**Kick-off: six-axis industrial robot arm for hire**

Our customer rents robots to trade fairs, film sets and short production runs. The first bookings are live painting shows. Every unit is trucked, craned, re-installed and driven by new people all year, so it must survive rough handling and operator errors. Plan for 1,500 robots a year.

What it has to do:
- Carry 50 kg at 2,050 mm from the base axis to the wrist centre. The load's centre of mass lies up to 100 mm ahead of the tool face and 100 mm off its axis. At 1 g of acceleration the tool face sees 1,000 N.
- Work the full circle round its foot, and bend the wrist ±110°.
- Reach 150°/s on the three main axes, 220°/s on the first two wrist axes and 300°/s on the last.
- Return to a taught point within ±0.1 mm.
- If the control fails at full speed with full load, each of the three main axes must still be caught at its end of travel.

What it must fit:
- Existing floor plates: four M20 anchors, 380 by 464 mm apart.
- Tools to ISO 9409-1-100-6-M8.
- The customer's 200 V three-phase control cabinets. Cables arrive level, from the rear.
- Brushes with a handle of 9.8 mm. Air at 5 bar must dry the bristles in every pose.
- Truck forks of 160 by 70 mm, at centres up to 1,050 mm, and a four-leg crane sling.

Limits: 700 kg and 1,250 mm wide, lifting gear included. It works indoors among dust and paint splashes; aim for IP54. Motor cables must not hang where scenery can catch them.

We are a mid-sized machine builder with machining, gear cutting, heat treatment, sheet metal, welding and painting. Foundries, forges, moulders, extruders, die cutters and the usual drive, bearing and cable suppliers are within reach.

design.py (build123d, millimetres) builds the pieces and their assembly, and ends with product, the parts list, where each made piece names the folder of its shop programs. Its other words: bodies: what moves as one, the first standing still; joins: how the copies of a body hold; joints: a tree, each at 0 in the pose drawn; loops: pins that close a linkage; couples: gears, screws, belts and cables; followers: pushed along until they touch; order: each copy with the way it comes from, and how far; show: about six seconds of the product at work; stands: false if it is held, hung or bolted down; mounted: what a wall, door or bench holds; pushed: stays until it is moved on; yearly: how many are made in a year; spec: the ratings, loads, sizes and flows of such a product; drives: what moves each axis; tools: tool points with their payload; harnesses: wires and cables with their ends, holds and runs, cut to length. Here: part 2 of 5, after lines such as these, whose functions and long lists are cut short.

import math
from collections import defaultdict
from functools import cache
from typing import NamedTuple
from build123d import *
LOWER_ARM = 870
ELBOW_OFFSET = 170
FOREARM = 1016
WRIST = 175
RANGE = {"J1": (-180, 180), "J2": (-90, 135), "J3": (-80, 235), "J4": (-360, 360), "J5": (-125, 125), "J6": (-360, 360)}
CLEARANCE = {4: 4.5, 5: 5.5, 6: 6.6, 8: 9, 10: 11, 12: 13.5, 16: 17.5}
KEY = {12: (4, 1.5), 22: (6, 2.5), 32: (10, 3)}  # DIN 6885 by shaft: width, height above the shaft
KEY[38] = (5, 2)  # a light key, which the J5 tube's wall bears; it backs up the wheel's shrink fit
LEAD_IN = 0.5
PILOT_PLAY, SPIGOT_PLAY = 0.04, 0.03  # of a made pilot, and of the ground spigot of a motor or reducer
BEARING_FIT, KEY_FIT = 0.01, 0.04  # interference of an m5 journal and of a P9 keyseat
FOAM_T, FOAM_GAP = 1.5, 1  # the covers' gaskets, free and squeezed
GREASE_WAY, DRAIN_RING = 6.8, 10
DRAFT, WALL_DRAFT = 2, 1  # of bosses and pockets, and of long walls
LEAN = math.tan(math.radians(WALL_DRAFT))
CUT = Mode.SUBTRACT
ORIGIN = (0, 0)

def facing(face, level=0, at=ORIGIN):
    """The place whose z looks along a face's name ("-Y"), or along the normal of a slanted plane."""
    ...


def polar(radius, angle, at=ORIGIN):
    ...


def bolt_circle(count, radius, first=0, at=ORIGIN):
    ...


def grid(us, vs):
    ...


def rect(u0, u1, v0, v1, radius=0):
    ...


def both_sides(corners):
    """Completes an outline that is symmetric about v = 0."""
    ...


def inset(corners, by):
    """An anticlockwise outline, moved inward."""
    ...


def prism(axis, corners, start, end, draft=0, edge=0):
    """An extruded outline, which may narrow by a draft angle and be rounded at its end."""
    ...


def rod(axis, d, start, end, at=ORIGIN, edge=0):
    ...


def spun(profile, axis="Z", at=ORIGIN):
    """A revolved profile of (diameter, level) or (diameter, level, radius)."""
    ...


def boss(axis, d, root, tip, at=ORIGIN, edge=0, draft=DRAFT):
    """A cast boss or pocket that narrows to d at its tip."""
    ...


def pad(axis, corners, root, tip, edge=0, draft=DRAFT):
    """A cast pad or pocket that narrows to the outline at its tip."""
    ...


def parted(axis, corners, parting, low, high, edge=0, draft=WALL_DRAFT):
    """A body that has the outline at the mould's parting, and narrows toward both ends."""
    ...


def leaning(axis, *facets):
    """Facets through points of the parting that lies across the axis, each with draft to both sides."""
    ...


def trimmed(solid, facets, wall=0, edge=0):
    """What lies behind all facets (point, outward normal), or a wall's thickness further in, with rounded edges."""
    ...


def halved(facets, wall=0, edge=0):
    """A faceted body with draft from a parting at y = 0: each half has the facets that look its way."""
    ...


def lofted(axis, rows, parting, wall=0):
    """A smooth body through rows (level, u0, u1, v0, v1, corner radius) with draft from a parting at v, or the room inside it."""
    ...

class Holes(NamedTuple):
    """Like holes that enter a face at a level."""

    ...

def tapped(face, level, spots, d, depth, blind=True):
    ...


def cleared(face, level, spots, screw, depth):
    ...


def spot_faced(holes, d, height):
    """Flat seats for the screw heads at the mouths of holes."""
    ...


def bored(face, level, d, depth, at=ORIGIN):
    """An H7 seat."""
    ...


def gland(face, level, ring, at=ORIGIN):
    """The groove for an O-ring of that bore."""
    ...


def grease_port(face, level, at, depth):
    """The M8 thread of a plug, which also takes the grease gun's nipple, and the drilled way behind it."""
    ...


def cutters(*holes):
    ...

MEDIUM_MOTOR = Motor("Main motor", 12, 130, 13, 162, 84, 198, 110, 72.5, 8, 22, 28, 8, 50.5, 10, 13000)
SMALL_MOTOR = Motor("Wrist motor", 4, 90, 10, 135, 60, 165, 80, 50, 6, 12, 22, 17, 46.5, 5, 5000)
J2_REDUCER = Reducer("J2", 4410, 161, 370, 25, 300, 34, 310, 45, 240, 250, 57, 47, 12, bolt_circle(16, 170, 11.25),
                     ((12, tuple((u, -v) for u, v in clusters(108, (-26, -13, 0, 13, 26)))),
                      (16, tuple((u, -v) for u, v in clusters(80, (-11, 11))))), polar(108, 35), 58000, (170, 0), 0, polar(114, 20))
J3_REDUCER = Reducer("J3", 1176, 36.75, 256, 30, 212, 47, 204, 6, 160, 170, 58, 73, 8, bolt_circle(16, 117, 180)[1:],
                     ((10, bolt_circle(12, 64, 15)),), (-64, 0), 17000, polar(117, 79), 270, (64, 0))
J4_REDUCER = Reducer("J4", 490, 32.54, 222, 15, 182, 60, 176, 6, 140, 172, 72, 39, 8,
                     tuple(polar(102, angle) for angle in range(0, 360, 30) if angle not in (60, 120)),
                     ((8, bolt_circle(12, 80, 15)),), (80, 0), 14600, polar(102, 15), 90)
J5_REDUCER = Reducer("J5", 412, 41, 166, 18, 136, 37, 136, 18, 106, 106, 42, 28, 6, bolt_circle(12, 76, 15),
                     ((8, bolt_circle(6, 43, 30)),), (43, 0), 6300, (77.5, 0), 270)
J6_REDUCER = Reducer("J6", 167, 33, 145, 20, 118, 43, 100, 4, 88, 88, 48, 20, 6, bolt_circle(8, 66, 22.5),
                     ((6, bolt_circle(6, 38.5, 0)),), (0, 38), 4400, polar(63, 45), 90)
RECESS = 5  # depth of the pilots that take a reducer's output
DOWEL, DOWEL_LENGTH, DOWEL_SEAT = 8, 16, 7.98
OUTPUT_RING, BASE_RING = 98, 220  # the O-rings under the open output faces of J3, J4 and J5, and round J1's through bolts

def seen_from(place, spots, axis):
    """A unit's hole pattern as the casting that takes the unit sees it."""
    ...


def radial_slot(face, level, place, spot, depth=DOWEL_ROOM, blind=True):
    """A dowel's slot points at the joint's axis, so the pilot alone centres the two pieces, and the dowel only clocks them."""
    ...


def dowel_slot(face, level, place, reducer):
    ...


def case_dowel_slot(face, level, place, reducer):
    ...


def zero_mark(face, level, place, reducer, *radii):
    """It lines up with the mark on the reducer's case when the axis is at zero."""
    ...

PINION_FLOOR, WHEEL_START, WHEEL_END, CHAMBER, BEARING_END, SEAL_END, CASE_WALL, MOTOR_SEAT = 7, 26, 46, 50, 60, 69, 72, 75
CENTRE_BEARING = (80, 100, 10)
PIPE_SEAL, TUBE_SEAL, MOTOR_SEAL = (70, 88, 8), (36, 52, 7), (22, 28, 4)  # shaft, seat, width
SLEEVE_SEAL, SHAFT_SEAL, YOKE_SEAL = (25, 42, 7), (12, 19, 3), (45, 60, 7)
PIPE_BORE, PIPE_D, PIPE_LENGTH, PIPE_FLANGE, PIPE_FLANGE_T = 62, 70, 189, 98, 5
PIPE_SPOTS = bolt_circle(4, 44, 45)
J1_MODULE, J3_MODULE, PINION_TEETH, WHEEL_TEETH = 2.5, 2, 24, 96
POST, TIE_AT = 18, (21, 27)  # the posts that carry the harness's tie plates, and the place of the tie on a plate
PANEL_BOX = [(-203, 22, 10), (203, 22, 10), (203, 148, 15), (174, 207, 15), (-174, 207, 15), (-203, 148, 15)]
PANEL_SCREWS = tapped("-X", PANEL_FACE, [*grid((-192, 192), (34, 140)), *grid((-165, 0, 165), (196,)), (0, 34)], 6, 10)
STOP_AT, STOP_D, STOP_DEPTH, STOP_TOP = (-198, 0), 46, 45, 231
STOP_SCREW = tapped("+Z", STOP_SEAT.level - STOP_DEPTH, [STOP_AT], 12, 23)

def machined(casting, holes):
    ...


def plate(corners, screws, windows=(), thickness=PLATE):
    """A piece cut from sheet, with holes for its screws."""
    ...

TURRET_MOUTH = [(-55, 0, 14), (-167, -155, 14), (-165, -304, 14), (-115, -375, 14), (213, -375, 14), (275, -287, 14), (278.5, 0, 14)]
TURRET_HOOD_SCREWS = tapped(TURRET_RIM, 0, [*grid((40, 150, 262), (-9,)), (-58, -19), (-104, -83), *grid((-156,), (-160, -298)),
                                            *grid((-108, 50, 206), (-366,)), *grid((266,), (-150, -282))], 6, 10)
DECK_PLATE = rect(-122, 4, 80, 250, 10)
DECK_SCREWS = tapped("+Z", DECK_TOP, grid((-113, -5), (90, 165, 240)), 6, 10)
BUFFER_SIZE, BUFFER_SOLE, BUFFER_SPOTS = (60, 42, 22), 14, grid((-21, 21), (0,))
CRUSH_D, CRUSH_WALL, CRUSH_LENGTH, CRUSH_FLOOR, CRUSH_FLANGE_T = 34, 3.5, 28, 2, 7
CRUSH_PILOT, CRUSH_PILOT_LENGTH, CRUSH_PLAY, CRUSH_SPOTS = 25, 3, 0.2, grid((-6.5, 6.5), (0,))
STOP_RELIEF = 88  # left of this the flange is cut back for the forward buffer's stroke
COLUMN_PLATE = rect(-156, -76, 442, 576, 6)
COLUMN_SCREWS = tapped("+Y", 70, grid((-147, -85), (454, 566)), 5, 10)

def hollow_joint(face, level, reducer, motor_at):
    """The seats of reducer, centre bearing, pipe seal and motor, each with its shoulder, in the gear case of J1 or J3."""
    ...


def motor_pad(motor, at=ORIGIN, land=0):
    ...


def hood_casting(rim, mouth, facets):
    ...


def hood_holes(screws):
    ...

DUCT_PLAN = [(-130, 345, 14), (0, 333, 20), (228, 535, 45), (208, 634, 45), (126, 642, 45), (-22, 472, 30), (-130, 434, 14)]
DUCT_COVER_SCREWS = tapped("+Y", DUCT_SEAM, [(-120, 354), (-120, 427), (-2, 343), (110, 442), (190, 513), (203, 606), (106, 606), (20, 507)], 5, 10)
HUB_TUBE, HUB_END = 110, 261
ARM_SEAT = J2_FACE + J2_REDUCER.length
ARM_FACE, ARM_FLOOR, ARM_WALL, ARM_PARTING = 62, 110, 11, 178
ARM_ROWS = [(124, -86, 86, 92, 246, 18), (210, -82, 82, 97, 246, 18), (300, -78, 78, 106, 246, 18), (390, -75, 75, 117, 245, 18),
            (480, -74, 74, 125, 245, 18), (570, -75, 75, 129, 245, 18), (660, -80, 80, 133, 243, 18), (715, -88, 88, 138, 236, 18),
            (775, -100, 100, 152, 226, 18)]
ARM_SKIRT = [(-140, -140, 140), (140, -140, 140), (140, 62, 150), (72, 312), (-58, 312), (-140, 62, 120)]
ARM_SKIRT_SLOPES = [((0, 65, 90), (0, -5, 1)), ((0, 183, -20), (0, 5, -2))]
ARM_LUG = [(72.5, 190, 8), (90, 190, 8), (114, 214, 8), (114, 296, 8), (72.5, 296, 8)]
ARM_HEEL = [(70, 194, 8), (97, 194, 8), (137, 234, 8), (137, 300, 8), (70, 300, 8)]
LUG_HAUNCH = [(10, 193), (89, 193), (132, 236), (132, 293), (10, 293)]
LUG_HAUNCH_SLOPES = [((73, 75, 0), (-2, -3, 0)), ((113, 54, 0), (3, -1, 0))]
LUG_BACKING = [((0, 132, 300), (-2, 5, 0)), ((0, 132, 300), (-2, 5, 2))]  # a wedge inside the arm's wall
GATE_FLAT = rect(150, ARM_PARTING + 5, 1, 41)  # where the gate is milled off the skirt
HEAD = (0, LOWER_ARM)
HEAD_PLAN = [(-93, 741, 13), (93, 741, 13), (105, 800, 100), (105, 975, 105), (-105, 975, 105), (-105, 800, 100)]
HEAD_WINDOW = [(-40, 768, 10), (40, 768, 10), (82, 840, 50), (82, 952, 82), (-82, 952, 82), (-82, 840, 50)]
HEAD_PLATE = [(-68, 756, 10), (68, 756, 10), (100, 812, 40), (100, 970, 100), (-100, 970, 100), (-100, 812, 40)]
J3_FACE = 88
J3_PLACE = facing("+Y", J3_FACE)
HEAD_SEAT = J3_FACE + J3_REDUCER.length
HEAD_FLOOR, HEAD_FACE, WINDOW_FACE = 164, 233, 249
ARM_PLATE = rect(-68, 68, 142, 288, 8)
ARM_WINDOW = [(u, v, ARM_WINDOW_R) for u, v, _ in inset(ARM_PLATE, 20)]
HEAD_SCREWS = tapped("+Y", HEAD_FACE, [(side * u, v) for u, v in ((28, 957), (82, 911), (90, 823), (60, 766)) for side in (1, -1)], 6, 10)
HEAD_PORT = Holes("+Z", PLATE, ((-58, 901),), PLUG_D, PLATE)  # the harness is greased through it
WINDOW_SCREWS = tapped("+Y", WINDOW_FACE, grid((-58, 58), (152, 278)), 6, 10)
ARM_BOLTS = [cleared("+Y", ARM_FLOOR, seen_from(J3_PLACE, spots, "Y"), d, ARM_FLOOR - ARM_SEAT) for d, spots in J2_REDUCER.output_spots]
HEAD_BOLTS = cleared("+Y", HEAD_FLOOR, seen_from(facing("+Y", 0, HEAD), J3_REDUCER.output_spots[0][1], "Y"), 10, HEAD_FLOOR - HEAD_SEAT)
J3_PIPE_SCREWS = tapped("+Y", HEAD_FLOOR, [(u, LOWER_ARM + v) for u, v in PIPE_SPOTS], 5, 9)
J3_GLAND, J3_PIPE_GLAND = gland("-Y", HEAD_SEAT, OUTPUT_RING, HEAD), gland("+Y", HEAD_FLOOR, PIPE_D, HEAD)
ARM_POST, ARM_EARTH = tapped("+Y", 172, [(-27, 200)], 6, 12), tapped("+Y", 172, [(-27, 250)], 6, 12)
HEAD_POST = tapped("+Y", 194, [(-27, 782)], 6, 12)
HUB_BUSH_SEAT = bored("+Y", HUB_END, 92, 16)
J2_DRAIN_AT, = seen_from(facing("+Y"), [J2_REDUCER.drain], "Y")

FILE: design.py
J3_DRAIN_AT = (J3_REDUCER.drain[0], LOWER_ARM)
J2_OUTLET, J2_OUTLET_WAY = grease_port("+Y", 178, J2_DRAIN_AT, 52)
J3_OUTLET, J3_OUTLET_WAY = grease_port("+X", 107, (157, LOWER_ARM), 44)
DRAINS = [Holes("-Y", level, (at,), GREASE_WAY, depth, blind=True) for level, at, depth in ((ARM_SEAT, J2_DRAIN_AT, 48), (HEAD_SEAT, J3_DRAIN_AT, 10))]
DRAIN_GLANDS = [gland("-Y", drain.level, DRAIN_RING, *drain.spots) for drain in DRAINS]
HEAD_MOUNTS = tapped("+Y", HEAD_FACE, grid((-85, 85), (764,)), 6, 10)  # for the user's cable clamps
# Two buffers on a post of the elbow run in a channel of the arm, and meet the lug in it with their whole faces, 2 degrees past each end of J3's range.
# The drive's peak gives them 5.5 MPa; the loaded forearm at 175 degrees a second (550 J), above its limit of 150, squeezes one by 45%, with 85 kN and 160 MPa in the lug.
J3_BUFFER_R, J3_BUFFER_SIZE, J3_BUFFER_SPOTS = 180, (70, 40, 34), ((-14, -7), (14, 7))
J3_CHANNEL, J3_CHANNEL_FLOOR, J3_LUG_HALF, J3_LUG_TIP = (142, 226), 160, 14, 117
J3_LUG = rect(-J3_LUG_HALF, J3_LUG_HALF, LOWER_ARM - J3_CHANNEL[1] - 6, LOWER_ARM - J3_CHANNEL[0] + 6, 6)
ARM_HOLES = [bored("-Y", ARM_FACE, J2_REDUCER.output, ARM_SEAT - ARM_FACE), bored("-Y", HEAD_SEAT - RECESS, J3_REDUCER.output, RECESS, HEAD),
             bored("+Y", HEAD_FLOOR + 3, 150, 3, HEAD), bored("-Y", HEAD_SEAT, PIPE_D, HEAD_FLOOR - HEAD_SEAT, HEAD),
             *ARM_BOLTS, spot_faced(ARM_BOLTS[0], 25, 3), spot_faced(ARM_BOLTS[1], 32, 3), HEAD_BOLTS, J3_PIPE_SCREWS, HEAD_SCREWS, WINDOW_SCREWS,
             HUB_BUSH_SEAT, ARM_POST, HEAD_POST, spot_faced(ARM_EARTH, 20, 2), ARM_EARTH, J3_GLAND, J3_PIPE_GLAND, HEAD_MOUNTS,
             J2_OUTLET, J2_OUTLET_WAY, J3_OUTLET, J3_OUTLET_WAY, *DRAINS, *DRAIN_GLANDS,
             zero_mark("-Y", ARM_FACE, facing("+Y"), J2_REDUCER, 128, 135), zero_mark("-Y", HEAD_SEAT - RECESS, facing("+Y", 0, HEAD), J3_REDUCER, 89, 97),
             dowel_slot("-Y", ARM_SEAT, facing("+Y"), J2_REDUCER), dowel_slot("-Y", HEAD_SEAT, facing("+Y", 0, HEAD), J3_REDUCER)]


def stop_channel(wall=0):
    (inner, outer), floor = J3_CHANNEL, J3_CHANNEL_FLOOR + wall
    return spun([(2 * (inner - wall) - 4, 110), (2 * (outer + wall) + 4, 110), (2 * (outer + wall), floor, 3 + wall), (2 * (inner - wall), floor, 3 + wall)], "Y", HEAD)


@cache
def lower_arm_casting():
    with BuildPart() as arm:
        # Hub with its skirt, its pocket for the bolts, two ribs and the cable tube
        add(trimmed(prism("Y", ARM_SKIRT, ARM_PARTING + 5, ARM_FACE + 3, WALL_DRAFT), ARM_SKIRT_SLOPES, edge=5))
        add([boss("Y", 266, 95, ARM_FACE), prism("X", GATE_FLAT, 134, ARM_SKIRT[1][0])])
        add(boss("Y", 250, 190, ARM_FLOOR + 2, edge=4, draft=WALL_DRAFT), mode=CUT)
        add(trimmed(lofted("Z", ARM_ROWS, ARM_PARTING), leaning("Y", ((0, ARM_PARTING, ARM_ROWS[0][0] + 0.5), (0, 0, -1)))))
        add(boss("Y", HUB_TUBE, ARM_FLOOR, HUB_END, draft=WALL_DRAFT))
        add(parted("Y", rect(-43, 43, -10, 150, 16), ARM_PARTING, 140, 240, edge=14))
        rib = trimmed(pad("Y", rect(50, 130, -5, 5), 105, 200, draft=WALL_DRAFT), [((50, 200, 0), (3, 4, 0))])
        add([rib.rotate(Axis.Y, angle) for angle in (20, 160)])
        add(boss("Y", 27, 100, J2_OUTLET.level, J2_DRAIN_AT, 3, WALL_DRAFT))
        add(prism("Y", ARM_LUG, 135, 32, WALL_DRAFT, edge=4))
        add(trimmed(prism("Y", LUG_HAUNCH, 122, 40, WALL_DRAFT), LUG_HAUNCH_SLOPES, edge=3))
        add(prism("Y", ARM_HEEL, ARM_PARTING, STOP_RELIEF + 4, WALL_DRAFT, edge=4))
        # Head, the stop's channel and lug, and the pad of the arm plate
        add(parted("Y", HEAD_PLAN, ARM_PARTING, 148, HEAD_FACE, edge=10))
        add(boss("Y", 190, 160, HEAD_SEAT - RECESS, HEAD))
        add(boss("Y", 24, ARM_PARTING, 137, (-94, 784), edge=5))
        add(stop_channel(), mode=CUT)
        add(pad("Y", J3_LUG, J3_CHANNEL_FLOOR + 2, J3_LUG_TIP, 2, WALL_DRAFT))
        add(prism("X", [(149, LOWER_ARM - 8, 7), (ARM_PARTING, LOWER_ARM - 9), (ARM_PARTING, LOWER_ARM + 9), (149, LOWER_ARM + 8, 7)], 90, J3_OUTLET.level))
        add(pad("Y", inset(ARM_PLATE, -2), 225, WINDOW_FACE))
        # The cable's way from hub to head
        room = trimmed(lofted("Z", ARM_ROWS, ARM_PARTING, ARM_WALL), [((0, 0, 137), (0, 0, -1)), ((0, 0, 752), (0, 0, 1))])
        add(room - [stop_channel(ARM_WALL), trimmed(prism("Z", rect(-90, 90, 80, 180), 130, 420), LUG_BACKING)], mode=CUT)
        add(boss("Y", HUB_BUSH_SEAT.d - 9, HUB_END, 125, edge=10, draft=WALL_DRAFT), mode=CUT)
        add(parted("Y", rect(-34, 34, 0, 160, 10), ARM_PARTING, 149, 231, edge=8), mode=CUT)
        add(prism("Y", ARM_WINDOW, WINDOW_FACE, 215, DRAFT), mode=CUT)
        add(boss("Y", 160, HEAD_FACE, HEAD_FLOOR + 3, HEAD, 4, WALL_DRAFT), mode=CUT)
        add(prism("Y", HEAD_WINDOW, HEAD_FACE, 205, WALL_DRAFT), mode=CUT)
        add(prism("Y", rect(-49, 49, 725, 825, 10), ARM_PARTING - 2, 221, WALL_DRAFT, edge=8), mode=CUT)
        add([rod("Y", 18, 240, 228, at) for at in WINDOW_SCREWS.spots])
        add([boss("Y", POST, 105, ARM_POST.level, *ARM_POST.spots), boss("Y", POST, 105, ARM_EARTH.level + 2, *ARM_EARTH.spots),
             boss("Y", POST, J3_CHANNEL_FLOOR, HEAD_POST.level, *HEAD_POST.spots)])
    return arm.part


def make_lower_arm():
    return machined(lower_arm_casting(), ARM_HOLES)


def make_arm_plate():
    return plate(ARM_PLATE, WINDOW_SCREWS)


def make_head_plate():
    return machined(plate(HEAD_PLATE, HEAD_SCREWS), [HEAD_PORT])


# ---------------------------------------------------------------- Elbow housing and its hood
FOREARM_AT = (0, ELBOW_OFFSET)
J3_MOTOR_AT = (-J3_MODULE * (PINION_TEETH + WHEEL_TEETH) / 2, 0)
ELBOW_PLAN = [(-209, -94, 60), (30, -92, 120), (128, -54, 22), (160, -20, 22), (160, 45, 30), (70, 116, 30), (-110, 112, 30), (-209, 72, 35)]
ELBOW_LEFT, ELBOW_END, ELBOW_WALL = 26, -188, 8
ELBOW_SCREWS = tapped("-Y", ELBOW_END, [(-200, 45), (-200, -35), (-140, -85), (-55, -84), (35, -79), (121, -46), (151, 35), (66, 107), (-20, 105),
                                        (-110, 102)], 5, 10)
WRIST_MOTOR_FACE, J4_FACE = 88, 172
J4_PLACE = facing("+X", J4_FACE, FOREARM_AT)
WRIST_MODULE, WRIST_PINION_TEETH, WRIST_WHEEL_TEETH = 2, 28, 75
J4_MOTOR_ANGLE, J5_MOTOR_ANGLE = 117, 63
J4_MOTOR_AT, J5_MOTOR_AT = (polar(WRIST_MODULE * (WRIST_PINION_TEETH + WRIST_WHEEL_TEETH) / 2, a, FOREARM_AT) for a in (J4_MOTOR_ANGLE, J5_MOTOR_ANGLE))
WRIST_MOTORS = (J4_MOTOR_AT, J5_MOTOR_AT, FOREARM_AT)
GEAR_FLOOR_D, GEAR_TAPER = 160, 14  # the wrist gears' grease chamber narrows to its floor, which lies close over the J3 motor's room
BAY = 114  # half width of the wrist motors' bay
ELBOW_RIM = Plane((-134, 0, 106), (0, -1, 0), (-1, 0, 1))
# The housing's mould parts at y = 0, through the J4 axis.
BAY_SIDES = [((0, BAY, 0), (0, 1, 0)), ((0, -BAY, 0), (0, -1, 0)),
             *leaning("Y", ((0, 0, 334), (0, 0, 1)), ((0, 0, 61), (0, 0, -1)), ((157, 0, 0), (1, 0, 0)), ((-134.5, 0, 105.5), (-1, 0, -1)), ((157, 0, 314), (1, 0, 1)))]
BAY_ROOM, MOTOR_LAND = rect(-150, WRIST_MOTOR_FACE + 4, 116.5, 315.5), 4  # the motors' pads reach 4.6 past the grooves of their O-rings
ELBOW_MOUTH = rect(-BAY, BAY, 0, 317, 14)
ELBOW_DOME = [((0, 0, 317), (0, 0, 1)), ((-122, 0, 0), (-1, 0, 0)), ((-122, 0, 282), (-1, 0, 1)),
              ((-134, 101, 106), (-1, 54, 1)), ((-134, -101, 106), (-1, -54, 1))]
ELBOW_HOOD_SCREWS = tapped(ELBOW_RIM, 0, [*grid((-107, 107), (14, 110, 205, 302)), (0, 7), (0, 310)], 5, 9.5)
J3_CASE_SCREWS = tapped("+Y", J3_FACE, seen_from(J3_PLACE, J3_REDUCER.case_spots, "Y"), 8, 22)
ELBOW_FIXING = Holes("+Y", J3_FACE, J3_CASE_SCREWS.spots[10:13:2], J3_CASE_SCREWS.drill, 66)  # two of them go through, for the mill's fixture
J4_CASE_SCREWS = tapped("+X", J4_FACE, seen_from(J4_PLACE, J4_REDUCER.case_spots, "X"), 8, 22)
J3_MOTOR_SCREWS = tapped("-Y", J3_FACE - MOTOR_SEAT, MEDIUM_MOTOR.spots(J3_MOTOR_AT), 8, 14)
WRIST_MOTOR_SCREWS = [tapped("-X", WRIST_MOTOR_FACE, SMALL_MOTOR.spots(at), 6, 19.5) for at in WRIST_MOTORS]  # with thread sealant
WRIST_MOTOR_SEATS = Holes("-X", WRIST_MOTOR_FACE, WRIST_MOTORS, SMALL_MOTOR.spigot, 3.5, "flat")
# The J5 tube's bearing locates it both ways: each of its rings lies between a shoulder and a snap ring
TUBE_BEARING, TUBE_START, TUBE_BEARING_AT, GEAR_WALL = (35, 47, 7), 91.5, 95, 105
TUBE_SHOULDER = TUBE_BEARING_AT + TUBE_BEARING[2]
SNAP_RINGS, SNAP_T, SNAP_GROOVE = {35: (33.7, 38.3), 47: (43.6, 48.2)}, 1.5, 1.6  # by shaft or bore: inside and outside
TUBE_SEAT = bored("-X", TUBE_START, TUBE_BEARING[1], TUBE_SHOULDER - TUBE_START, FOREARM_AT)
TUBE_GROOVE = Holes("-X", TUBE_BEARING_AT - SNAP_GROOVE, (FOREARM_AT,), SNAP_RINGS[47][1], SNAP_GROOVE, "groove")
J3_INLET = tapped("+Y", J3_FACE, [(-142, 0)], 8, 8, blind=False)
J3_BUFFER_ANGLE = 90 - sum(RANGE["J3"]) / 2
J3_BUFFER_SEATS = [Plane(Rot(0, stop, 0) * Pos(side * J3_LUG_HALF, J3_LUG_TIP, -J3_BUFFER_R) * Rot(0, 90 * side, 0) * Rot(WALL_DRAFT, 0, 0)
                         * Pos(0, J3_BUFFER_SIZE[1] / 2, J3_BUFFER_SIZE[2]) * Rot(0, 180, 0)) for stop, side in ((RANGE["J3"][0] - 2, 1), (RANGE["J3"][1] + 2, -1))]
J3_BUFFER_SCREWS = [tapped(seat, 0, J3_BUFFER_SPOTS, 6, 11) for seat in J3_BUFFER_SEATS]
ELBOW_MOUNT = tapped("-Z", -112, [(-150, 28)], 8, 16)  # for the user's equipment
ELBOW_EARTH = tapped("-Y", -70, [(112, -8)], 6, 12)
J4_PORTS = tapped("-Y", 1 - BAY - 6, [(126, 175), (126, 268)], 10, 40, blind=False)
AIR_OUTLET, LEAD_OUTLET = (Holes("+X", 159.5, ((y, 10),), 12, 16, "tapped", fine=pitch) for y, pitch in ((-150, 1), (-112, 1.5)))  # for a union and a gland
VALVE_AT = (118, 222)
VALVE_SCREWS = tapped("-Y", -BAY - 5, grid((VALVE_AT[0] + 20,), (VALVE_AT[1] - 14, VALVE_AT[1] + 14)), 5, 10)
ELBOW_POST, BAY_POST = tapped("-Y", -158, [(72, 24)], 6, 12), tapped("-Y", -57, [(-50, 74)], 6, 12)
ELBOW_HOLES = [*hollow_joint("+Y", J3_FACE, J3_REDUCER, J3_MOTOR_AT), bored("+X", J4_FACE, J4_REDUCER.pilot, 12, FOREARM_AT),
               WRIST_MOTOR_SEATS, TUBE_SEAT, TUBE_GROOVE, bored("+X", GEAR_WALL, TUBE_BEARING[1] - 3, GEAR_WALL - TUBE_SHOULDER, FOREARM_AT),
               J3_CASE_SCREWS, ELBOW_FIXING, J4_CASE_SCREWS, J3_MOTOR_SCREWS, *WRIST_MOTOR_SCREWS, ELBOW_SCREWS, ELBOW_HOOD_SCREWS,
               J3_INLET, J4_PORTS, VALVE_SCREWS, ELBOW_POST, BAY_POST, spot_faced(ELBOW_EARTH, 20, 2), ELBOW_EARTH,
               spot_faced(AIR_OUTLET, 22, 3), spot_faced(LEAD_OUTLET, 22, 3), AIR_OUTLET, LEAD_OUTLET, *J3_BUFFER_SCREWS, ELBOW_MOUNT,
               case_dowel_slot("+Y", J3_FACE, J3_PLACE, J3_REDUCER), case_dowel_slot("+X", J4_FACE, J4_PLACE, J4_REDUCER)]

@cache
def elbow_casting():
    wall, widest = J3_FACE - CASE_WALL, inset(ELBOW_PLAN, ELBOW_END * LEAN)
    with BuildPart() as room:
        add(parted("Y", inset(widest, ELBOW_WALL), 0, ELBOW_END + 16, wall, edge=5))
        add(prism("Y", inset(ELBOW_PLAN, 16), ELBOW_END, ELBOW_END + 20, DRAFT))
        add(parted("Y", BAY_ROOM, 0, 15 - BAY, BAY - 15))
        add(pad("Z", rect(-112, 55, -94, 8, 12), 130, 85))
        add(rod("Y", 284, 55, BAY), mode=CUT)
        add(prism("Y", rect(144, 160, -8, 28, 5), ELBOW_END + 12, -92, WALL_DRAFT), mode=CUT)
    with BuildPart() as stop:
        # Post of the J3 buffers, on a foot that is rooted in the reducer's ring
        top, (inner, outer) = J3_CHANNEL_FLOOR - 3, J3_CHANNEL
        foot = trimmed(prism("Y", both_sides([(100, -48), (outer - 7, -36, 12)]), 20, BAY - 1, DRAFT, edge=3), [((outer, 92, 0), (1, -1, 0))])
        post = prism("Y", rect(inner + 8, outer - 6, -50, 50), BAY - 9, top, WALL_DRAFT)
        add(foot.rotate(Axis.Y, -J3_BUFFER_ANGLE))
        add(trimmed(post.rotate(Axis.Y, -J3_BUFFER_ANGLE), [(seat.origin, seat.z_dir) for seat in J3_BUFFER_SEATS]))
        add(rod("X", J4_REDUCER.flange + 16, J4_FACE - 6, 250, FOREARM_AT), mode=CUT)
    with BuildPart() as elbow:
        # Bay of the wrist motors, with its slanted rim and the hollow that clears the J3 reducer
        add(trimmed(halved(BAY_SIDES, edge=9), [(ELBOW_RIM.origin, ELBOW_RIM.z_dir)]))
        add(stop.part)
        add(boss("Y", 268, BAY + 1, J3_FACE - 3), mode=CUT)
        add(spun([(0, 140), (J4_REDUCER.flange + 4, 140), (J4_REDUCER.flange + 2, J4_FACE), (0, J4_FACE)], "X", FOREARM_AT))
        add(pad("Y", rect(104, 148, 155, 288, 20), 10 - BAY, VALVE_SCREWS.level))
        # Housing of the J3 motor, reducer ring, pinion boss with its two ribs, and the equipment boss on its block
        add(parted("Y", widest, 0, ELBOW_END, ELBOW_LEFT, edge=8))
        add(spun([(0, 5), (200, 5), (266, 55, 20), (264, J3_FACE), (0, J3_FACE)], "Y"))
        add(boss("Y", 84, ELBOW_LEFT - 4, J3_INLET.level, J3_MOTOR_AT, edge=4))
        rib = trimmed(pad("Y", rect(-204, -110, -5, 5), 20, 80), [((-204, 22, 0), (-2, 1, 0))], edge=3)
        add([rib, trimmed(rib, [((-190, 22, 0), (-1, 1, 0))]).rotate(Axis.Y, 26)])
        add(prism("Z", rect(-178, -104, 14, 42, 6), -70, -102, edge=4))
        add(rod("Z", 22, -95, ELBOW_MOUNT.level, *ELBOW_MOUNT.spots, edge=3))
        add([boss("Y", 24, 70, 22, at, edge=5) for at in J3_CASE_SCREWS.spots if at[1] < 100])
        add([boss("Y", 34, ELBOW_LEFT - 4, 58, at, edge=5) for at in J3_MOTOR_SCREWS.spots[1:3]])
        add(room.part, mode=CUT)
        add(prism("Y", motor_pad(MEDIUM_MOTOR, J3_MOTOR_AT), wall + 2, J3_FACE - MOTOR_SEAT))
        add([prism("X", motor_pad(SMALL_MOTOR, at, MOTOR_LAND), GEAR_WALL, WRIST_MOTOR_FACE) for at in WRIST_MOTORS])
        add(prism("X", rect(-40, 40, 190, 290, 5), GEAR_WALL, WRIST_MOTOR_FACE))
        add([boss("Y", POST, wall + 2, post.level, *post.spots, draft=WALL_DRAFT) for post in (ELBOW_POST, BAY_POST)])
        add(boss("Y", POST, wall + 2, ELBOW_EARTH.level - 2, *ELBOW_EARTH.spots))
        # Grease chambers of J3 and of the wrist motors' gears, with a ledge for the bearing plate
        add(boss("Y", J3_REDUCER.pilot + 4, J3_FACE - 12, J3_FACE - CHAMBER, edge=4, draft=WALL_DRAFT), mode=CUT)
        add(boss("Y", 63, J3_FACE - MOTOR_SEAT, J3_FACE - PINION_FLOOR - 1, J3_MOTOR_AT, 4, WALL_DRAFT), mode=CUT)
        add(boss("X", GEAR_FLOOR_D, J4_FACE - 20, GEAR_WALL, FOREARM_AT, edge=3, draft=GEAR_TAPER), mode=CUT)
        add(boss("X", J4_REDUCER.pilot - 12, J4_FACE, J4_FACE - 21, FOREARM_AT), mode=CUT)
        add(rod("X", TUBE_BEARING[1] - 9, WRIST_MOTOR_FACE, GEAR_WALL, FOREARM_AT), mode=CUT)
        add([boss("X", 69, WRIST_MOTOR_FACE, 146, at, 4, WALL_DRAFT) for at in WRIST_MOTORS[:2]], mode=CUT)
    return elbow.part


def make_elbow_housing():
    return machined(elbow_casting(), ELBOW_HOLES)


def make_elbow_hood():
    return machined(hood_casting(ELBOW_RIM, ELBOW_MOUTH, ELBOW_DOME), hood_holes(ELBOW_HOOD_SCREWS))


def make_elbow_plate():
    return plate(inset(ELBOW_PLAN, 1), ELBOW_SCREWS)


# ---------------------------------------------------------------- Forearm
FORE_SEAT = J4_FACE + J4_REDUCER.length
FORE_WEB, FORE_COLLAR, FORE_END = 256, 292, 820
COLLAR_D, WRIST_FLANGE = 180, 150  # a long bit passes the wrist's flange to the collar's screws
FORE_OUTSIDE = [(COLLAR_D, FORE_SEAT - RECESS), (COLLAR_D, FORE_COLLAR), (119, FORE_COLLAR), (106, 690, 300), (WRIST_FLANGE, 786, 40), (WRIST_FLANGE, FORE_END)]
FORE_INSIDE = [(104, FORE_END), (104, 770, 20), (88, 690, 100), (98, FORE_COLLAR, 20), (98, FORE_WEB, 8), (46, FORE_WEB),
               (46, FORE_SEAT - RECESS)]
WRIST_PILOT, WRIST_BOLT_R = 112, 67
WRIST_BOLT_ANGLES = (0, 63, 90, 117, 180, 243, 270, 297)  # a straight bit passes the hub's barrel to each
FORE_BOLTS = cleared("+X", FORE_COLLAR, J4_REDUCER.output_spots[0][1], 8, FORE_COLLAR - FORE_SEAT)
WRIST_SCREWS = tapped("+X", FORE_END, [polar(WRIST_BOLT_R, angle) for angle in WRIST_BOLT_ANGLES], 8, 22)
WRIST_DOWEL = Holes("+X", FORE_END, (polar(WRIST_BOLT_R, 30),), DOWEL_SEAT, DOWEL_LENGTH / 2, "reamed", True)
J4_GLAND, WRIST_GLAND = gland("-X", FORE_SEAT, OUTPUT_RING), gland("+X", FORE_END, WRIST_PILOT)
FORE_HOLES = [bored("-X", FORE_SEAT - RECESS, J4_REDUCER.output, RECESS), bored("+X", FORE_END, WRIST_PILOT, RECESS + 1), FORE_BOLTS, WRIST_SCREWS,
              bored("-X", FORE_SEAT, *TUBE_SEAL[1:]), J4_GLAND, WRIST_GLAND, WRIST_DOWEL, dowel_slot("-X", FORE_SEAT, facing("+X"), J4_REDUCER),
              zero_mark("-X", FORE_SEAT - RECESS, facing("+X"), J4_REDUCER, 84, 92)]


def forearm_casting():
    return spun([*FORE_OUTSIDE, *FORE_INSIDE], "X")


def make_forearm():
    return machined(forearm_casting(), FORE_HOLES)


# ---------------------------------------------------------------- Wrist hub and yoke, measured from the wrist centre
HUB_BACK = FORE_END - FOREARM
HUB_COLLAR, HUB_SIDE, SLEEVE_SEAT, SLEEVE_D = HUB_BACK + 15, 58, -150, 66
HUB_NECK = [(0, HUB_BACK - RECESS), (WRIST_PILOT - PILOT_PLAY, HUB_BACK - RECESS), (WRIST_PILOT - PILOT_PLAY, HUB_BACK), (WRIST_FLANGE, HUB_BACK),
            (WRIST_FLANGE, HUB_COLLAR), (115, HUB_COLLAR), (115, -146, 12), (78, -128, 15), (78, 0), (0, 0)]
HUB_BARREL = [(0, -HUB_SIDE - 3), (117, -HUB_SIDE - 3), (117, -40, 4), (104, -32, 6), (104, 34, 20), (88, HUB_SIDE), (0, HUB_SIDE)]
J5_BACK = -HUB_SIDE - J5_REDUCER.length
J5_PLACE = facing("+Y", J5_BACK)
YOKE_BEARING = (45, 68, 12)
YOKE_SEAL_SEAT = bored("+Y", HUB_SIDE - YOKE_BEARING[2], YOKE_SEAL[1], YOKE_SEAL[2] + 1)  # the seal stays clear of the bearing's inner ring
J5_CARRIER_SCREWS = tapped("-Y", -HUB_SIDE, seen_from(J5_PLACE, J5_REDUCER.output_spots[0][1], "Y"), 8, 13)
SLEEVE_SCREWS = tapped("-X", SLEEVE_SEAT, bolt_circle(4, 39.5, 45), 5, 10)
J5_GLAND, HUB_OUTLET = gland("-Y", -HUB_SIDE, OUTPUT_RING), tapped("-Z", -52, [ORIGIN], 8, 9, blind=False)
HUB_HOLES = [bored("-X", HUB_BACK - RECESS, 98, SLEEVE_SEAT - HUB_BACK + RECESS), bored("-X", SLEEVE_SEAT, SLEEVE_D, 110),
             bored("-Y", -HUB_SIDE - 3, J5_REDUCER.output, 3), bored("+Y", HUB_SIDE, YOKE_BEARING[1] - 2 * BEARING_FIT, YOKE_BEARING[2]),
             cleared("+X", HUB_COLLAR, WRIST_SCREWS.spots, 8, HUB_COLLAR - HUB_BACK), J5_CARRIER_SCREWS, SLEEVE_SCREWS,
             YOKE_SEAL_SEAT, J5_GLAND, HUB_OUTLET,
             radial_slot("-X", HUB_BACK, facing("+X"), *WRIST_DOWEL.spots, HUB_COLLAR - HUB_BACK, blind=False),
             dowel_slot("-Y", -HUB_SIDE, J5_PLACE, J5_REDUCER), zero_mark("-Y", -HUB_SIDE - 3, J5_PLACE, J5_REDUCER, 55.5, 61)]


@cache
def wrist_hub_casting():
    with BuildPart() as hub:
        add(spun(HUB_NECK, "X"))
        add(spun(HUB_BARREL, "Y"))
        add(spun([(0, -65), (68, -65), (68, -37, 3), (88, -22, 8), (88, 24, 8), (54, 36, 1), (54, 60), (0, 60)], "Y"), mode=CUT)
        add(rod("X", SLEEVE_D + 2, -40, 0), mode=CUT)
    return hub.part


def make_wrist_hub():
    return machined(wrist_hub_casting(), HUB_HOLES)


SPUR_MODULE, SPUR_TEETH = 2, 43
CROSS_AT = (SPUR_MODULE * SPUR_TEETH, 0)
J6_FACE = 114
J6_PLACE = facing("+X", J6_FACE)
YOKE_GAP, RING_FACE, CHEEK_FLOOR, CHEEK_FACE = 63, J5_BACK + J5_REDUCER.flange_t, 80, 111
# The moulds of hub and yoke part at z = 0, through all their bores.
YOKE_RING = both_sides([(-87, -87, 87), (40, -87, 87), (J6_FACE - 2, -34, 6)])
CHEEK = both_sides([(-66, -18, 50), (-36, -60, 25), (120, -60, 25), (150, -18, 50)])
BRIDGE = [*both_sides([(57.3, -10, 8), (102, -70, 3), (J6_FACE - 2, -70)]), (57, 0)]
CARTRIDGE_D, CARTRIDGE_SPOTS = YOKE_BEARING[0], bolt_circle(4, 29, 45)
J5_CASE_SCREWS = tapped("-Y", RING_FACE, seen_from(J5_PLACE, J5_REDUCER.case_spots, "Y"), 6, 13.6)
J6_CASE_SCREWS = tapped("+X", J6_FACE, J6_REDUCER.case_spots, 6, 12)
CARTRIDGE_SCREWS = [tapped("+Y", CHEEK_FLOOR, [(at[0] + u, v) for u, v in CARTRIDGE_SPOTS], 5, 7.5) for at in (ORIGIN, CROSS_AT)]
CHEEK_SCREWS = tapped("+Y", CHEEK_FACE, [(-58, 0), *grid((-28, 43, 112), (-53, 53)), (142, 0)], 5, 10)
CARTRIDGE_GLAND = gland("+Y", CHEEK_FLOOR, CARTRIDGE_D)
# Grease enters at the spur pair, passes the open bearings of both cartridges, and leaves at the hub and at the last mitre pair.
WRIST_INLET, YOKE_OUTLET = tapped("+Z", 60, [(76, 96)], 8, 13, blind=False), tapped("-Y", RING_FACE, [(99, 0)], 8, 10)
YOKE_PORTS = [WRIST_INLET, YOKE_OUTLET, Holes("-Y", RING_FACE, YOKE_OUTLET.spots, YOKE_OUTLET.drill, 52)]
YOKE_PAD, YOKE_PAD_BACK = rect(80, J6_FACE - 2.5, -32, 32, 5), ((103, 0, 75), (-10, 0, 7))  # its back clears the hub's neck at the end of J5's range
NOZZLE_SCREWS = tapped("+Z", 60, grid((6, 28), (73,)), 5, 11)
YOKE_MOUNTS = [tapped("+Z", 75, grid((107,), (-12, 12)), 5, 8), NOZZLE_SCREWS]  # the first pair is for the user's hose clamp
YOKE_HOLES = [bored("-Y", RING_FACE, J5_REDUCER.body, 2 - RING_FACE - YOKE_GAP), bored("+X", J6_FACE, J6_REDUCER.pilot, J6_REDUCER.pilot_length + 0.5),
              *(bored("+Y", CHEEK_FLOOR + 2, 76, 2, at) for at in (ORIGIN, CROSS_AT)),
              bored("+Y", CHEEK_FLOOR, CARTRIDGE_D, CHEEK_FLOOR - YOKE_GAP), bored("+Y", CHEEK_FLOOR, CARTRIDGE_D, 50, CROSS_AT),
              J5_CASE_SCREWS, J6_CASE_SCREWS, *CARTRIDGE_SCREWS, CHEEK_SCREWS, CARTRIDGE_GLAND, *YOKE_PORTS, *YOKE_MOUNTS,
              case_dowel_slot("-Y", RING_FACE, J5_PLACE, J5_REDUCER), case_dowel_slot("+X", J6_FACE, J6_PLACE, J6_REDUCER)]
WRIST_PLATE, GASKET_WINDOW = inset(CHEEK, 1), rect(-47.5, CROSS_AT[0] + 47.5, -47, 47, 46.5)
GASKET_T, GASKET_GAP = 1, 0.8


@cache
def wrist_yoke_casting():
    with BuildPart() as yoke:
        add(prism("Y", BRIDGE, -YOKE_GAP - 5, YOKE_GAP + 5))
        add(rod("X", 148, 0, J6_FACE), mode=Mode.INTERSECT)
        add(trimmed(prism("Y", YOKE_RING, RING_FACE, 0), leaning("Z", ((0, 1.5 - YOKE_GAP, 0), (0, 1, 0)), ((J6_FACE - 2.1, 0, 0), (1, 0, 0)))))
        add(trimmed(prism("Y", CHEEK, CHEEK_FACE, YOKE_GAP - 2, edge=7), leaning("Z", ((0, YOKE_GAP, 0), (0, -1, 0)))))
        add([pad("Z", rect(J6_FACE - 2, 170, 0, 76, 3), side * 70, 0, draft=WALL_DRAFT) for side in (1, -1)], mode=CUT)
        add(boss("X", 146, J6_FACE, 104))
        add(trimmed(pad("Z", YOKE_PAD, 38, YOKE_MOUNTS[0].level, 1, WALL_DRAFT), [YOKE_PAD_BACK]))
        add([boss("Y", 122, RING_FACE, -28, edge=7, draft=WALL_DRAFT), rod("Y", 134, -YOKE_GAP, 5 - YOKE_GAP)], mode=CUT)
        # Grease chambers of the spur pair and of the last mitre pair
        add(prism("Y", rect(-48, CROSS_AT[0] + 48, -47.5, 47.5, 47), CHEEK_FACE, CHEEK_FLOOR + 2, edge=3), mode=CUT)
        add(rod("Y", 48, 30, -26, CROSS_AT, edge=4), mode=CUT)
        add(rod("X", 62, CROSS_AT[0] + 8, J6_FACE), mode=CUT)
    return yoke.part


def make_wrist_yoke():
    return machined(wrist_yoke_casting(), YOKE_HOLES)


def make_wrist_plate():
    return plate(WRIST_PLATE, CHEEK_SCREWS)


def make_wrist_gasket():
    return plate(WRIST_PLATE, CHEEK_SCREWS, [GASKET_WINDOW], GASKET_T)


# ---------------------------------------------------------------- The covers' gaskets (outline, screws, window)
GASKETS = {"Panel gasket": (inset(PANEL_BOX, 2), PANEL_SCREWS, inset(PANEL_BOX, 20)),
           "Deck gasket": (DECK_PLATE, DECK_SCREWS, inset(DECK_PLATE, 18)),
           "Column gasket": (COLUMN_PLATE, COLUMN_SCREWS, inset(COLUMN_PLATE, 18)),
           "Turret hood gasket": (inset(TURRET_MOUTH, 1), TURRET_HOOD_SCREWS, inset(TURRET_MOUTH, 20)),
           "Duct gasket": (DUCT_PLAN, DUCT_COVER_SCREWS, inset(DUCT_PLAN, 17)),
           "Arm gasket": (ARM_PLATE, WINDOW_SCREWS, inset(ARM_PLATE, 20)),
           "Head gasket": (HEAD_PLATE, HEAD_SCREWS, inset(HEAD_WINDOW, -1)),
           "Elbow gasket": (inset(ELBOW_PLAN, 1), ELBOW_SCREWS, inset(ELBOW_PLAN, 16)),
           "Elbow hood gasket": (inset(ELBOW_MOUTH, 1), ELBOW_HOOD_SCREWS, inset(ELBOW_MOUTH, 14))}


def make_cover_gasket(name):
    outline, screws, window = GASKETS[name]
    return plate(outline, screws, [window], FOAM_T)


# ---------------------------------------------------------------- Turned pieces
class Turned(NamedTuple):
    """Outer and inner profile (diameter, z), both with z rising."""

    outside: tuple
    inside: tuple = ()

    def solid(self):
        (_, start), (_, end) = self.outside[0], self.outside[-1]
        inside = list(self.inside) or [(0, start)]
        if inside[-1][1] < end:
            inside.append((0, end))
        return spun([*self.outside, *reversed(inside)])


def stepped(start, *steps, side=1):
    """A profile of steps (diameter, end) with a lead-in on each edge; side is -1 in a bore."""
    profile, sizes = [], [d for d, _ in steps]
    for (d, end), before, after in zip(steps, [None, *sizes], [*sizes[1:], None]):
        opens, closes = (other is None or side * (d - other) > 1.5 for other in (before, after))
        profile += [(d - side * 2 * LEAD_IN, start), (d, start + LEAD_IN)] if opens else [(d, start)]
        profile += [(d, end - LEAD_IN), (d - side * 2 * LEAD_IN, end)] if closes else [(d, end)]
        start = end
    return tuple(profile)


def stepped_bore(start, *steps):
    return stepped(start, *steps, side=-1)


def coned(profile, less, length):
    """A profile with a cone in place of its last lead-in."""
    (d, _), (_, end) = profile[-2:]
    return (*profile[:-2], (d, end - length), (d - less, end))


SMALL_BEARING, PINION_BEARING, TAIL_BEARING = (12, 28, 8), (25, 47, 12), (12, 18, 4)
SMALL_MOUNT, LARGE_MOUNT = 28, 42  # from a mitre pair's apex to the bearings of its gears
SHIM = 0.5  # picked from 0.1 to 1: behind each mitre gear for contact and backlash, and under each circlip for end play
END_PLAY = 0.05
SLEEVE_END, CARTRIDGE_END = 8 - SLEEVE_SEAT, CHEEK_FLOOR + 6
SEAL_CONE = (3.5, 5)  # the lead-in for a seal's lip: less across, and long
CABLE_PIPE = Turned(coned(stepped(-PIPE_FLANGE_T, (PIPE_FLANGE, 0), (PIPE_D - PILOT_PLAY, PIPE_LENGTH)), *SEAL_CONE),
                    stepped_bore(-PIPE_FLANGE_T, (PIPE_BORE, PIPE_LENGTH)))
PIPE_HOLES = [cleared("-Z", -PIPE_FLANGE_T, PIPE_SPOTS, 5, PIPE_FLANGE_T)]
STOP_HEIGHT = STOP_TOP - STOP_SCREW.level
STOP_GRIP = STOP_HEIGHT - 4  # the screw's head is sunk so far that the bending dog passes over it
STOP_SLEEVE = Turned((*stepped(0, (STOP_D - PILOT_PLAY, STOP_HEIGHT))[:-2], (STOP_D - PILOT_PLAY, STOP_HEIGHT), (30, STOP_HEIGHT + 4)),
                     stepped_bore(0, (CLEARANCE[12], STOP_GRIP), (20, STOP_HEIGHT + 4)))
CRUSH_HEIGHT, CRUSH_BORE = CRUSH_FLOOR + CRUSH_LENGTH + CRUSH_FLANGE_T, CRUSH_D - 2 * CRUSH_WALL
CRUSH_SLEEVE = Turned(stepped(-CRUSH_PILOT_LENGTH, (CRUSH_PILOT - CRUSH_PLAY, 0), (CRUSH_D, CRUSH_FLOOR + CRUSH_LENGTH), (BUFFER_SIZE[0], CRUSH_HEIGHT)),
                      ((0, -CRUSH_PILOT_LENGTH), (0, CRUSH_FLOOR), (CRUSH_BORE - 2, CRUSH_FLOOR), (CRUSH_BORE, CRUSH_FLOOR + 1),
                       (CRUSH_BORE, CRUSH_HEIGHT - LEAD_IN), (CRUSH_BORE + 2 * LEAD_IN, CRUSH_HEIGHT)))
BUFFER_SCREWS = tapped("+Z", CRUSH_HEIGHT, BUFFER_SPOTS, 6, CRUSH_FLANGE_T, blind=False)
CRUSH_HOLES = [BUFFER_SCREWS, cleared("-Z", -CRUSH_PILOT_LENGTH, CRUSH_SPOTS, 6, CRUSH_PILOT_LENGTH + CRUSH_FLOOR)]
# The plate that carries the outer bearing of J4's centre gear shares the reducer's seat; an O-ring presses it onto its ledge.
J4_BEARING_AT, BEARING_PLATE_BACK = 27, J4_REDUCER.pilot_length + 0.1
BEARING_PLATE = Turned(stepped(BEARING_PLATE_BACK, (J4_REDUCER.pilot - SPIGOT_PLAY, 12), (114, J4_BEARING_AT + CENTRE_BEARING[2])),
                       stepped_bore(BEARING_PLATE_BACK, (95, J4_BEARING_AT), (CENTRE_BEARING[1], J4_BEARING_AT + CENTRE_BEARING[2])))
BEARING_PLATE_GLAND = gland("-Z", BEARING_PLATE_BACK, 158)
BEARING_PLATE_HOLES = [BEARING_PLATE_GLAND, Holes("-Z", BEARING_PLATE_BACK, bolt_circle(6, 67), 12, 12 - BEARING_PLATE_BACK)]  # the grease passes these
SLEEVE_SEAL_END = LARGE_MOUNT + PINION_BEARING[2] + 1 + SLEEVE_SEAL[2]
BEARING_SLEEVE = Turned(stepped(LARGE_MOUNT, (SLEEVE_D - PILOT_PLAY, -SLEEVE_SEAT), (92, SLEEVE_END)),
                        stepped_bore(LARGE_MOUNT, (PINION_BEARING[1], LARGE_MOUNT + PINION_BEARING[2]), (SLEEVE_SEAL[1], SLEEVE_SEAL_END),
                                     (SLEEVE_SEAL[1] - 4, SLEEVE_END - PINION_BEARING[2]), (PINION_BEARING[1], SLEEVE_END)))
SLEEVE_HOLES = [cleared("+Z", SLEEVE_END, SLEEVE_SCREWS.spots, 5, SLEEVE_END + SLEEVE_SEAT)]
CARTRIDGE = Turned(stepped(SMALL_MOUNT, (CARTRIDGE_D - 0.02, CHEEK_FLOOR), (72, CARTRIDGE_END)),
                   stepped_bore(SMALL_MOUNT, (SMALL_BEARING[1], SMALL_MOUNT + SMALL_BEARING[2]), (24, CARTRIDGE_END - SMALL_BEARING[2] - END_PLAY),
                                (SMALL_BEARING[1], CARTRIDGE_END)))
CARTRIDGE_HOLES = [cleared("+Z", CARTRIDGE_END, CARTRIDGE_SPOTS, 5, CARTRIDGE_END - CHEEK_FLOOR)]
# The spacer is longer than the cartridge's shoulders lie apart, so the spur gear's screw clamps the inner rings and not the balls.
SPACER_SPAN = (SMALL_MOUNT + SMALL_BEARING[2], CARTRIDGE_END - SMALL_BEARING[2])
BEARING_SPACER = Turned(stepped(SPACER_SPAN[0], (17, SPACER_SPAN[1])), tuple((12.2, z) for z in SPACER_SPAN))

# The tool flange is ISO 9409-1-100-6-M8.
FLANGE_SEAT, FLANGE_D, FLANGE_PILOT, FLANGE_BOLT_R = J6_FACE + J6_REDUCER.length, 125, 63, 50
TOOL_FLANGE = Turned(stepped(FLANGE_SEAT - 3, (FLANGE_D, WRIST)), stepped_bore(FLANGE_SEAT - 3, (J6_REDUCER.output, FLANGE_SEAT), (FLANGE_PILOT, WRIST)))
FLANGE_BOLTS = cleared("+Z", FLANGE_SEAT + 6, J6_REDUCER.output_spots[0][1], 6, 6)
TOOL_SCREWS = tapped("+Z", WRIST, bolt_circle(6, FLANGE_BOLT_R, 30), 8, WRIST - FLANGE_SEAT + 3, blind=False)
TOOL_DOWEL = Holes("+Z", WRIST, ((FLANGE_BOLT_R, 0),), DOWEL_SEAT, DOWEL_LENGTH / 2, "reamed", True)
FLANGE_HOLES = [spot_faced(FLANGE_BOLTS, 11, WRIST - FLANGE_BOLTS.level), FLANGE_BOLTS, TOOL_SCREWS, TOOL_DOWEL,
                radial_slot("+Z", WRIST, Pos(), J6_REDUCER.dowel, WRIST - FLANGE_SEAT, blind=False)]
FLANGE_MARK = zero_mark("-Z", FLANGE_SEAT - 3, Pos(), J6_REDUCER, 57, 64)
HOLDER_T, HOLDER_END, BRUSH_D, BRUSH_PLAY, BRUSH_START, BRUSH_TIP = 10, 90, 10, 0.2, 20, 425
BRUSH_HOLDER = Turned(stepped(-4, (FLANGE_PILOT - PILOT_PLAY, 0), (FLANGE_D, HOLDER_T), (26, HOLDER_END)), stepped_bore(-4, (BRUSH_D, HOLDER_END)))
BRUSH_SCREW = tapped("+X", 13, [(0, HOLDER_END - 15)], 5, 10, blind=False)
HOLDER_HOLES = [cleared("+Z", HOLDER_T, TOOL_SCREWS.spots, 8, HOLDER_T), Holes("+Z", HOLDER_T, TOOL_DOWEL.spots, DOWEL, HOLDER_T, "reamed"), BRUSH_SCREW]


def make_cable_pipe():
    return machined(CABLE_PIPE.solid(), PIPE_HOLES)


def make_stop_sleeve():
    with BuildPart() as sleeve:
        add(STOP_SLEEVE.solid())
    return sleeve.part


def make_crush_sleeve():
    return machined(CRUSH_SLEEVE.solid(), CRUSH_HOLES)


def make_bearing_plate():
    return machined(BEARING_PLATE.solid(), BEARING_PLATE_HOLES)


def make_bearing_sleeve():
    return machined(BEARING_SLEEVE.solid(), SLEEVE_HOLES)


def make_bearing_cartridge():
    return machined(CARTRIDGE.solid(), CARTRIDGE_HOLES)


def make_bearing_spacer():
    with BuildPart() as spacer:
        add(BEARING_SPACER.solid())
    return spacer.part


def make_tool_flange():
    return machined(TOOL_FLANGE.solid(), [*FLANGE_HOLES, FLANGE_MARK])


def make_brush_holder():
    return machined(BRUSH_HOLDER.solid(), HOLDER_HOLES)


# ---------------------------------------------------------------- Gears and shafts
# Their flanks bear 490 MPa at most at rated torque, of 750 allowed, and J1's backlash is 0.06 mm at full reach.
PRESSURE_ANGLE, BACKLASH, MITRE_BACKLASH, KEY_LENGTH = 20, 0.06, 0.1, 12
SPLINE_MODULE, SPLINE_ANGLE, SPLINE_PLAY = 0.6, 25, 0.04
NECK_RAMP = 2


class Gear(NamedTuple):
    """A spur gear with teeth from start to end, or a mitre gear (apex at the origin) with a face width; a tooth and the key lie on +x."""

    module: float
    teeth: int
    blank: Turned
    start: float = 0
    end: float = 0
    face: float = 0
    keyed: int = 0
    holes: tuple = ()


class Spline(NamedTuple):
    """An involute spline, centred on its flanks, behind a neck in which the hob runs out; a tooth of the shaft lies on +x."""

    teeth: int
    neck_length: float

    def across(self, modules):
        return round(SPLINE_MODULE * (self.teeth + modules), 2)

    @property
    def tip(self):
        return self.across(2)

    @property
    def hub_bore(self):
        return self.across(-1.5)

    def neck_profile(self, start):
        neck, back = self.across(-2.5) - 0.1, start - self.neck_length
        return [(neck + 2 * NECK_RAMP, start), (neck, start - NECK_RAMP), (neck, back + NECK_RAMP), (neck + 2 * NECK_RAMP, back)]

    def cutters(self, start, end):
        gap = straight_gap(flank(SPLINE_MODULE, self.teeth, SPLINE_PLAY, SPLINE_ANGLE), start - NECK_RAMP, end)
        return [spun(self.neck_profile(start)), *(gap.rotate(Axis.Z, (k + 0.5) * 360 / self.teeth) for k in range(self.teeth))]

    def hub_outline(self):
        radii = [self.across(modules) / 2 for modules in (-1.7, -0.9, 0, 1.1, 2.3)]
        side = [(r, 180 / self.teeth - math.degrees(gap_angle(r, SPLINE_MODULE, self.teeth, 0, SPLINE_ANGLE))) for r in radii]
        groove = [*((r, -angle) for r, angle in side), *reversed(side)]
        return [polar(r, angle + k * 360 / self.teeth) for k in range(self.teeth) for r, angle in groove]


class Muff(NamedTuple):
    """A hardened sleeve, splined from start to end, that is shrunk onto a drive tube's spigot; z runs in from its funnel."""

    spline: Spline
    start: float
    end: float
    d: float
    length: float
    spigot: float
    spigot_length: float
    holes: tuple = ()

    @property
    def blank(self):
        guide, bore = self.spline.tip + 0.6, self.spline.hub_bore
        funnel = ((guide + 5, 0), (guide, 2.5), (guide, self.start - 1), (bore, self.start))
        return Turned(stepped(0, (self.d, self.length)), (*funnel, *stepped_bore(self.start, (bore, self.end), (self.spigot, self.length))[2:]))


def gap_angle(radius, module, teeth, backlash, pressure_angle):
    """From the middle of a tooth gap to its involute flank."""
    pitch, alpha = module * teeth / 2, math.radians(pressure_angle)
    roll = math.acos(min(pitch * math.cos(alpha) / radius, 1))
    return math.pi / 2 / teeth + backlash / 2 / pitch + math.tan(roll) - roll - math.tan(alpha) + alpha


def flank(module, teeth, backlash=BACKLASH, pressure_angle=PRESSURE_ANGLE):
    """One side of a tooth gap, as (radius, angle from the gap's middle), from the root to past the tip."""
    pitch = module * teeth / 2
    root = pitch - 1.25 * module
    low, high = max(pitch * math.cos(math.radians(pressure_angle)), root + 0.2 * module), pitch + 1.2 * module
    radii = (root, *(low + (high - low) * share for share in (0, 0.12, 0.35, 0.65, 1)))
    return [(radius, gap_angle(radius, module, teeth, backlash, pressure_angle)) for radius in radii]

def tooth_gap(side):
    other = [Vector(p.X, -p.Y, p.Z) for p in side]
    lines = [(side[0], side[1]), (side[-1], other[-1]), (other[1], other[0]), (other[0], side[0])]
    return Wire([Edge.make_spline(side[1:]), Edge.make_spline(other[1:]), *(Edge.make_line(*ends) for ends in lines)])


def straight_gap(side, start, end):
    return Solid.extrude(Face(tooth_gap([Vector(r * math.cos(a), r * math.sin(a), start) for r, a in side])), (0, 0, end - start))


def mitre_flank(gear):
    """The flank on the back cone, where the teeth are those of a spur gear with root two times as many."""
    cone, half = gear.module * gear.teeth / math.sqrt(2), math.sqrt(0.5)
    return [Vector(r * math.cos(a) * half, r * math.sin(a), (2 * cone - r * math.cos(a)) * half) for r, a in flank(gear.module, gear.teeth / half, MITRE_BACKLASH)]


def toe_share(module, teeth, face):
    return 1 - face * math.sqrt(2) / (module * teeth)


def keyway_top(bore):
    return bore / 2 + KEY[bore][1] + 0.3


def key_outline(shaft, middle, tight=0):
    width = KEY[shaft][0] - tight
    return rect(-width / 2, width / 2, middle - KEY_LENGTH / 2, middle + KEY_LENGTH / 2, width / 2)


def key_floor(shaft):
    return shaft / 2 + KEY[shaft][1] - KEY[shaft][0]


def keyseat(shaft, middle):
    return prism("X", key_outline(shaft, middle, KEY_FIT), key_floor(shaft), shaft)


def toothed(gear, *cuts):
    if gear.face:
        ends = (toe_share(gear.module, gear.teeth, gear.face) - 0.04, 1.04)
        gap = Solid.make_loft([tooth_gap([p * share for p in mitre_flank(gear)]) for share in ends], ruled=True)
    else:
        gap = straight_gap(flank(gear.module, gear.teeth), gear.start, gear.end)
    with BuildPart() as piece:
        add(gear.blank.solid())
        add([gap.rotate(Axis.Z, (k + 0.5) * 360 / gear.teeth) for k in range(gear.teeth)], mode=CUT)
        if gear.keyed:
            width = KEY[gear.keyed][0]
            add(prism("Z", rect(0, keyway_top(gear.keyed), -width / 2, width / 2), gear.blank.outside[0][1], gear.blank.outside[-1][1]), mode=CUT)
        if gear.holes or cuts:
            add([*cutters(*gear.holes), *cuts], mode=CUT)
    return piece.part


def pinion(module, teeth, bore, hub, back, start, end):
    return Gear(module, teeth, Turned(stepped(back, (hub, start), (module * (teeth + 2), end)), stepped_bore(back, (bore, end))), start, end, keyed=bore)


def centre_wheel(module, teeth, bore, start, web, end, recess, bolt_r, screw):
    blank = Turned(stepped(start, (module * (teeth + 2), end)), stepped_bore(start, (bore, web), (recess, end)))
    return Gear(module, teeth, blank, start, end, holes=(cleared("+Z", web, bolt_circle(6, bolt_r), screw, web - start),))


def mitre(teeth, face, back, shank, floor, bore=(), **more):
    """A mitre gear: face cone, back cone down to the level back, then its shank; in front a dish down to floor, then its bore."""
    pitch, lean, toe = MITRE_MODULE * teeth / 2, MITRE_MODULE * math.sqrt(0.5), toe_share(MITRE_MODULE, teeth, face)
    tip = (2 * (pitch + lean), pitch - lean)
    outside = ((tip[0] * toe, tip[1] * toe), tip, (2 * (2 * pitch - back), back), *stepped(back, *shank)[2:])
    outside = (*outside[:3], (shank[0][0], back), *outside[3:])
    dish = ((tip[0] * toe - 0.6, tip[1] * toe), (2 * (2 * pitch * toe - floor) - 0.6, floor))
    return Gear(MITRE_MODULE, teeth, Turned(outside, (*dish, *(stepped_bore(floor, *bore) if bore else [(0, floor)]))), face=face, **more)


MITRE_MODULE, SMALL_MITRE, LARGE_MITRE = 2.5, (16, 8, 23.5), (24, 10, 36)
SMALL_DISH, SHAFT_SEAL_AT, SPUR_END, J5_TAIL, J6_TAIL = 17, 37, 102, 196, 223
SPUR_KEY_AT, WHEEL_KEY_AT = 94, 111.5
SHRINK_FIT, WHEEL_FIT = 0.03, 0.07  # of the muffs, and of the J5 wheel (u6); each holds four times its motor's peak or more
J5_SPLINE, J6_SPLINE = Spline(38, 12), Spline(17, 10)  # hardened, and packed with molybdenum paste
J5_SPLINE_AT, J6_SPLINE_AT, J6_NOSE = 174, 209, 3
# Each tube is located at its rear end, and its front muff slides on the wrist's spline, 2 mm clear of the circlip there.
# The inner one butts on its coupling, with two set screws in the spline's neck. It runs at 1,950 rpm at most, and whirls at 5,900.
COUPLING_HUB, COUPLING_SPLINE_AT, COUPLING_END, COUPLING_SLOT = 52, 64, 80, 44
MUFF_SCREWS = tuple(tapped(face, level, [(0, 6.5)], 4, 5, blind=False) for face, level in (("+X", 10), ("-X", -10)))
J5_MUFF, J6_MUFF = Muff(J5_SPLINE, 14, 35, 34, 140, 29, 30), Muff(J6_SPLINE, 11, 27, 20, 56, 16, 25, MUFF_SCREWS)
J5_MOUTH, J6_MOUTHS = 854, (WRIST_MOTOR_FACE + COUPLING_HUB, 816.5)
J5_TUBE_BORE, J6_TUBE_BORE, J5_WHEEL_BORE, J5_COLLAR = 23, 10, 38, 41
J5_JOURNALS = (TUBE_BEARING[0] + BEARING_FIT, J5_WHEEL_BORE + WHEEL_FIT, TUBE_SEAL[0] - PILOT_PLAY)  # for bearing, wheel and seal
CIRCLIP = {12: (11.5, 1, 17), 25: (23.9, 1.2, 31)}  # DIN 471: groove, thickness, outside
J1_PINION, J3_PINION = (pinion(module, PINION_TEETH, MEDIUM_MOTOR.shaft, 38, MEDIUM_MOTOR.shoulder, MOTOR_SEAT - WHEEL_END - 1, MEDIUM_MOTOR.shaft_end + 0.5)
                        for module in (J1_MODULE, J3_MODULE))
J1_WHEEL, J3_WHEEL = (centre_wheel(module, WHEEL_TEETH, 86, WHEEL_START, 37, WHEEL_END, 136, 56, 6) for module in (J1_MODULE, J3_MODULE))
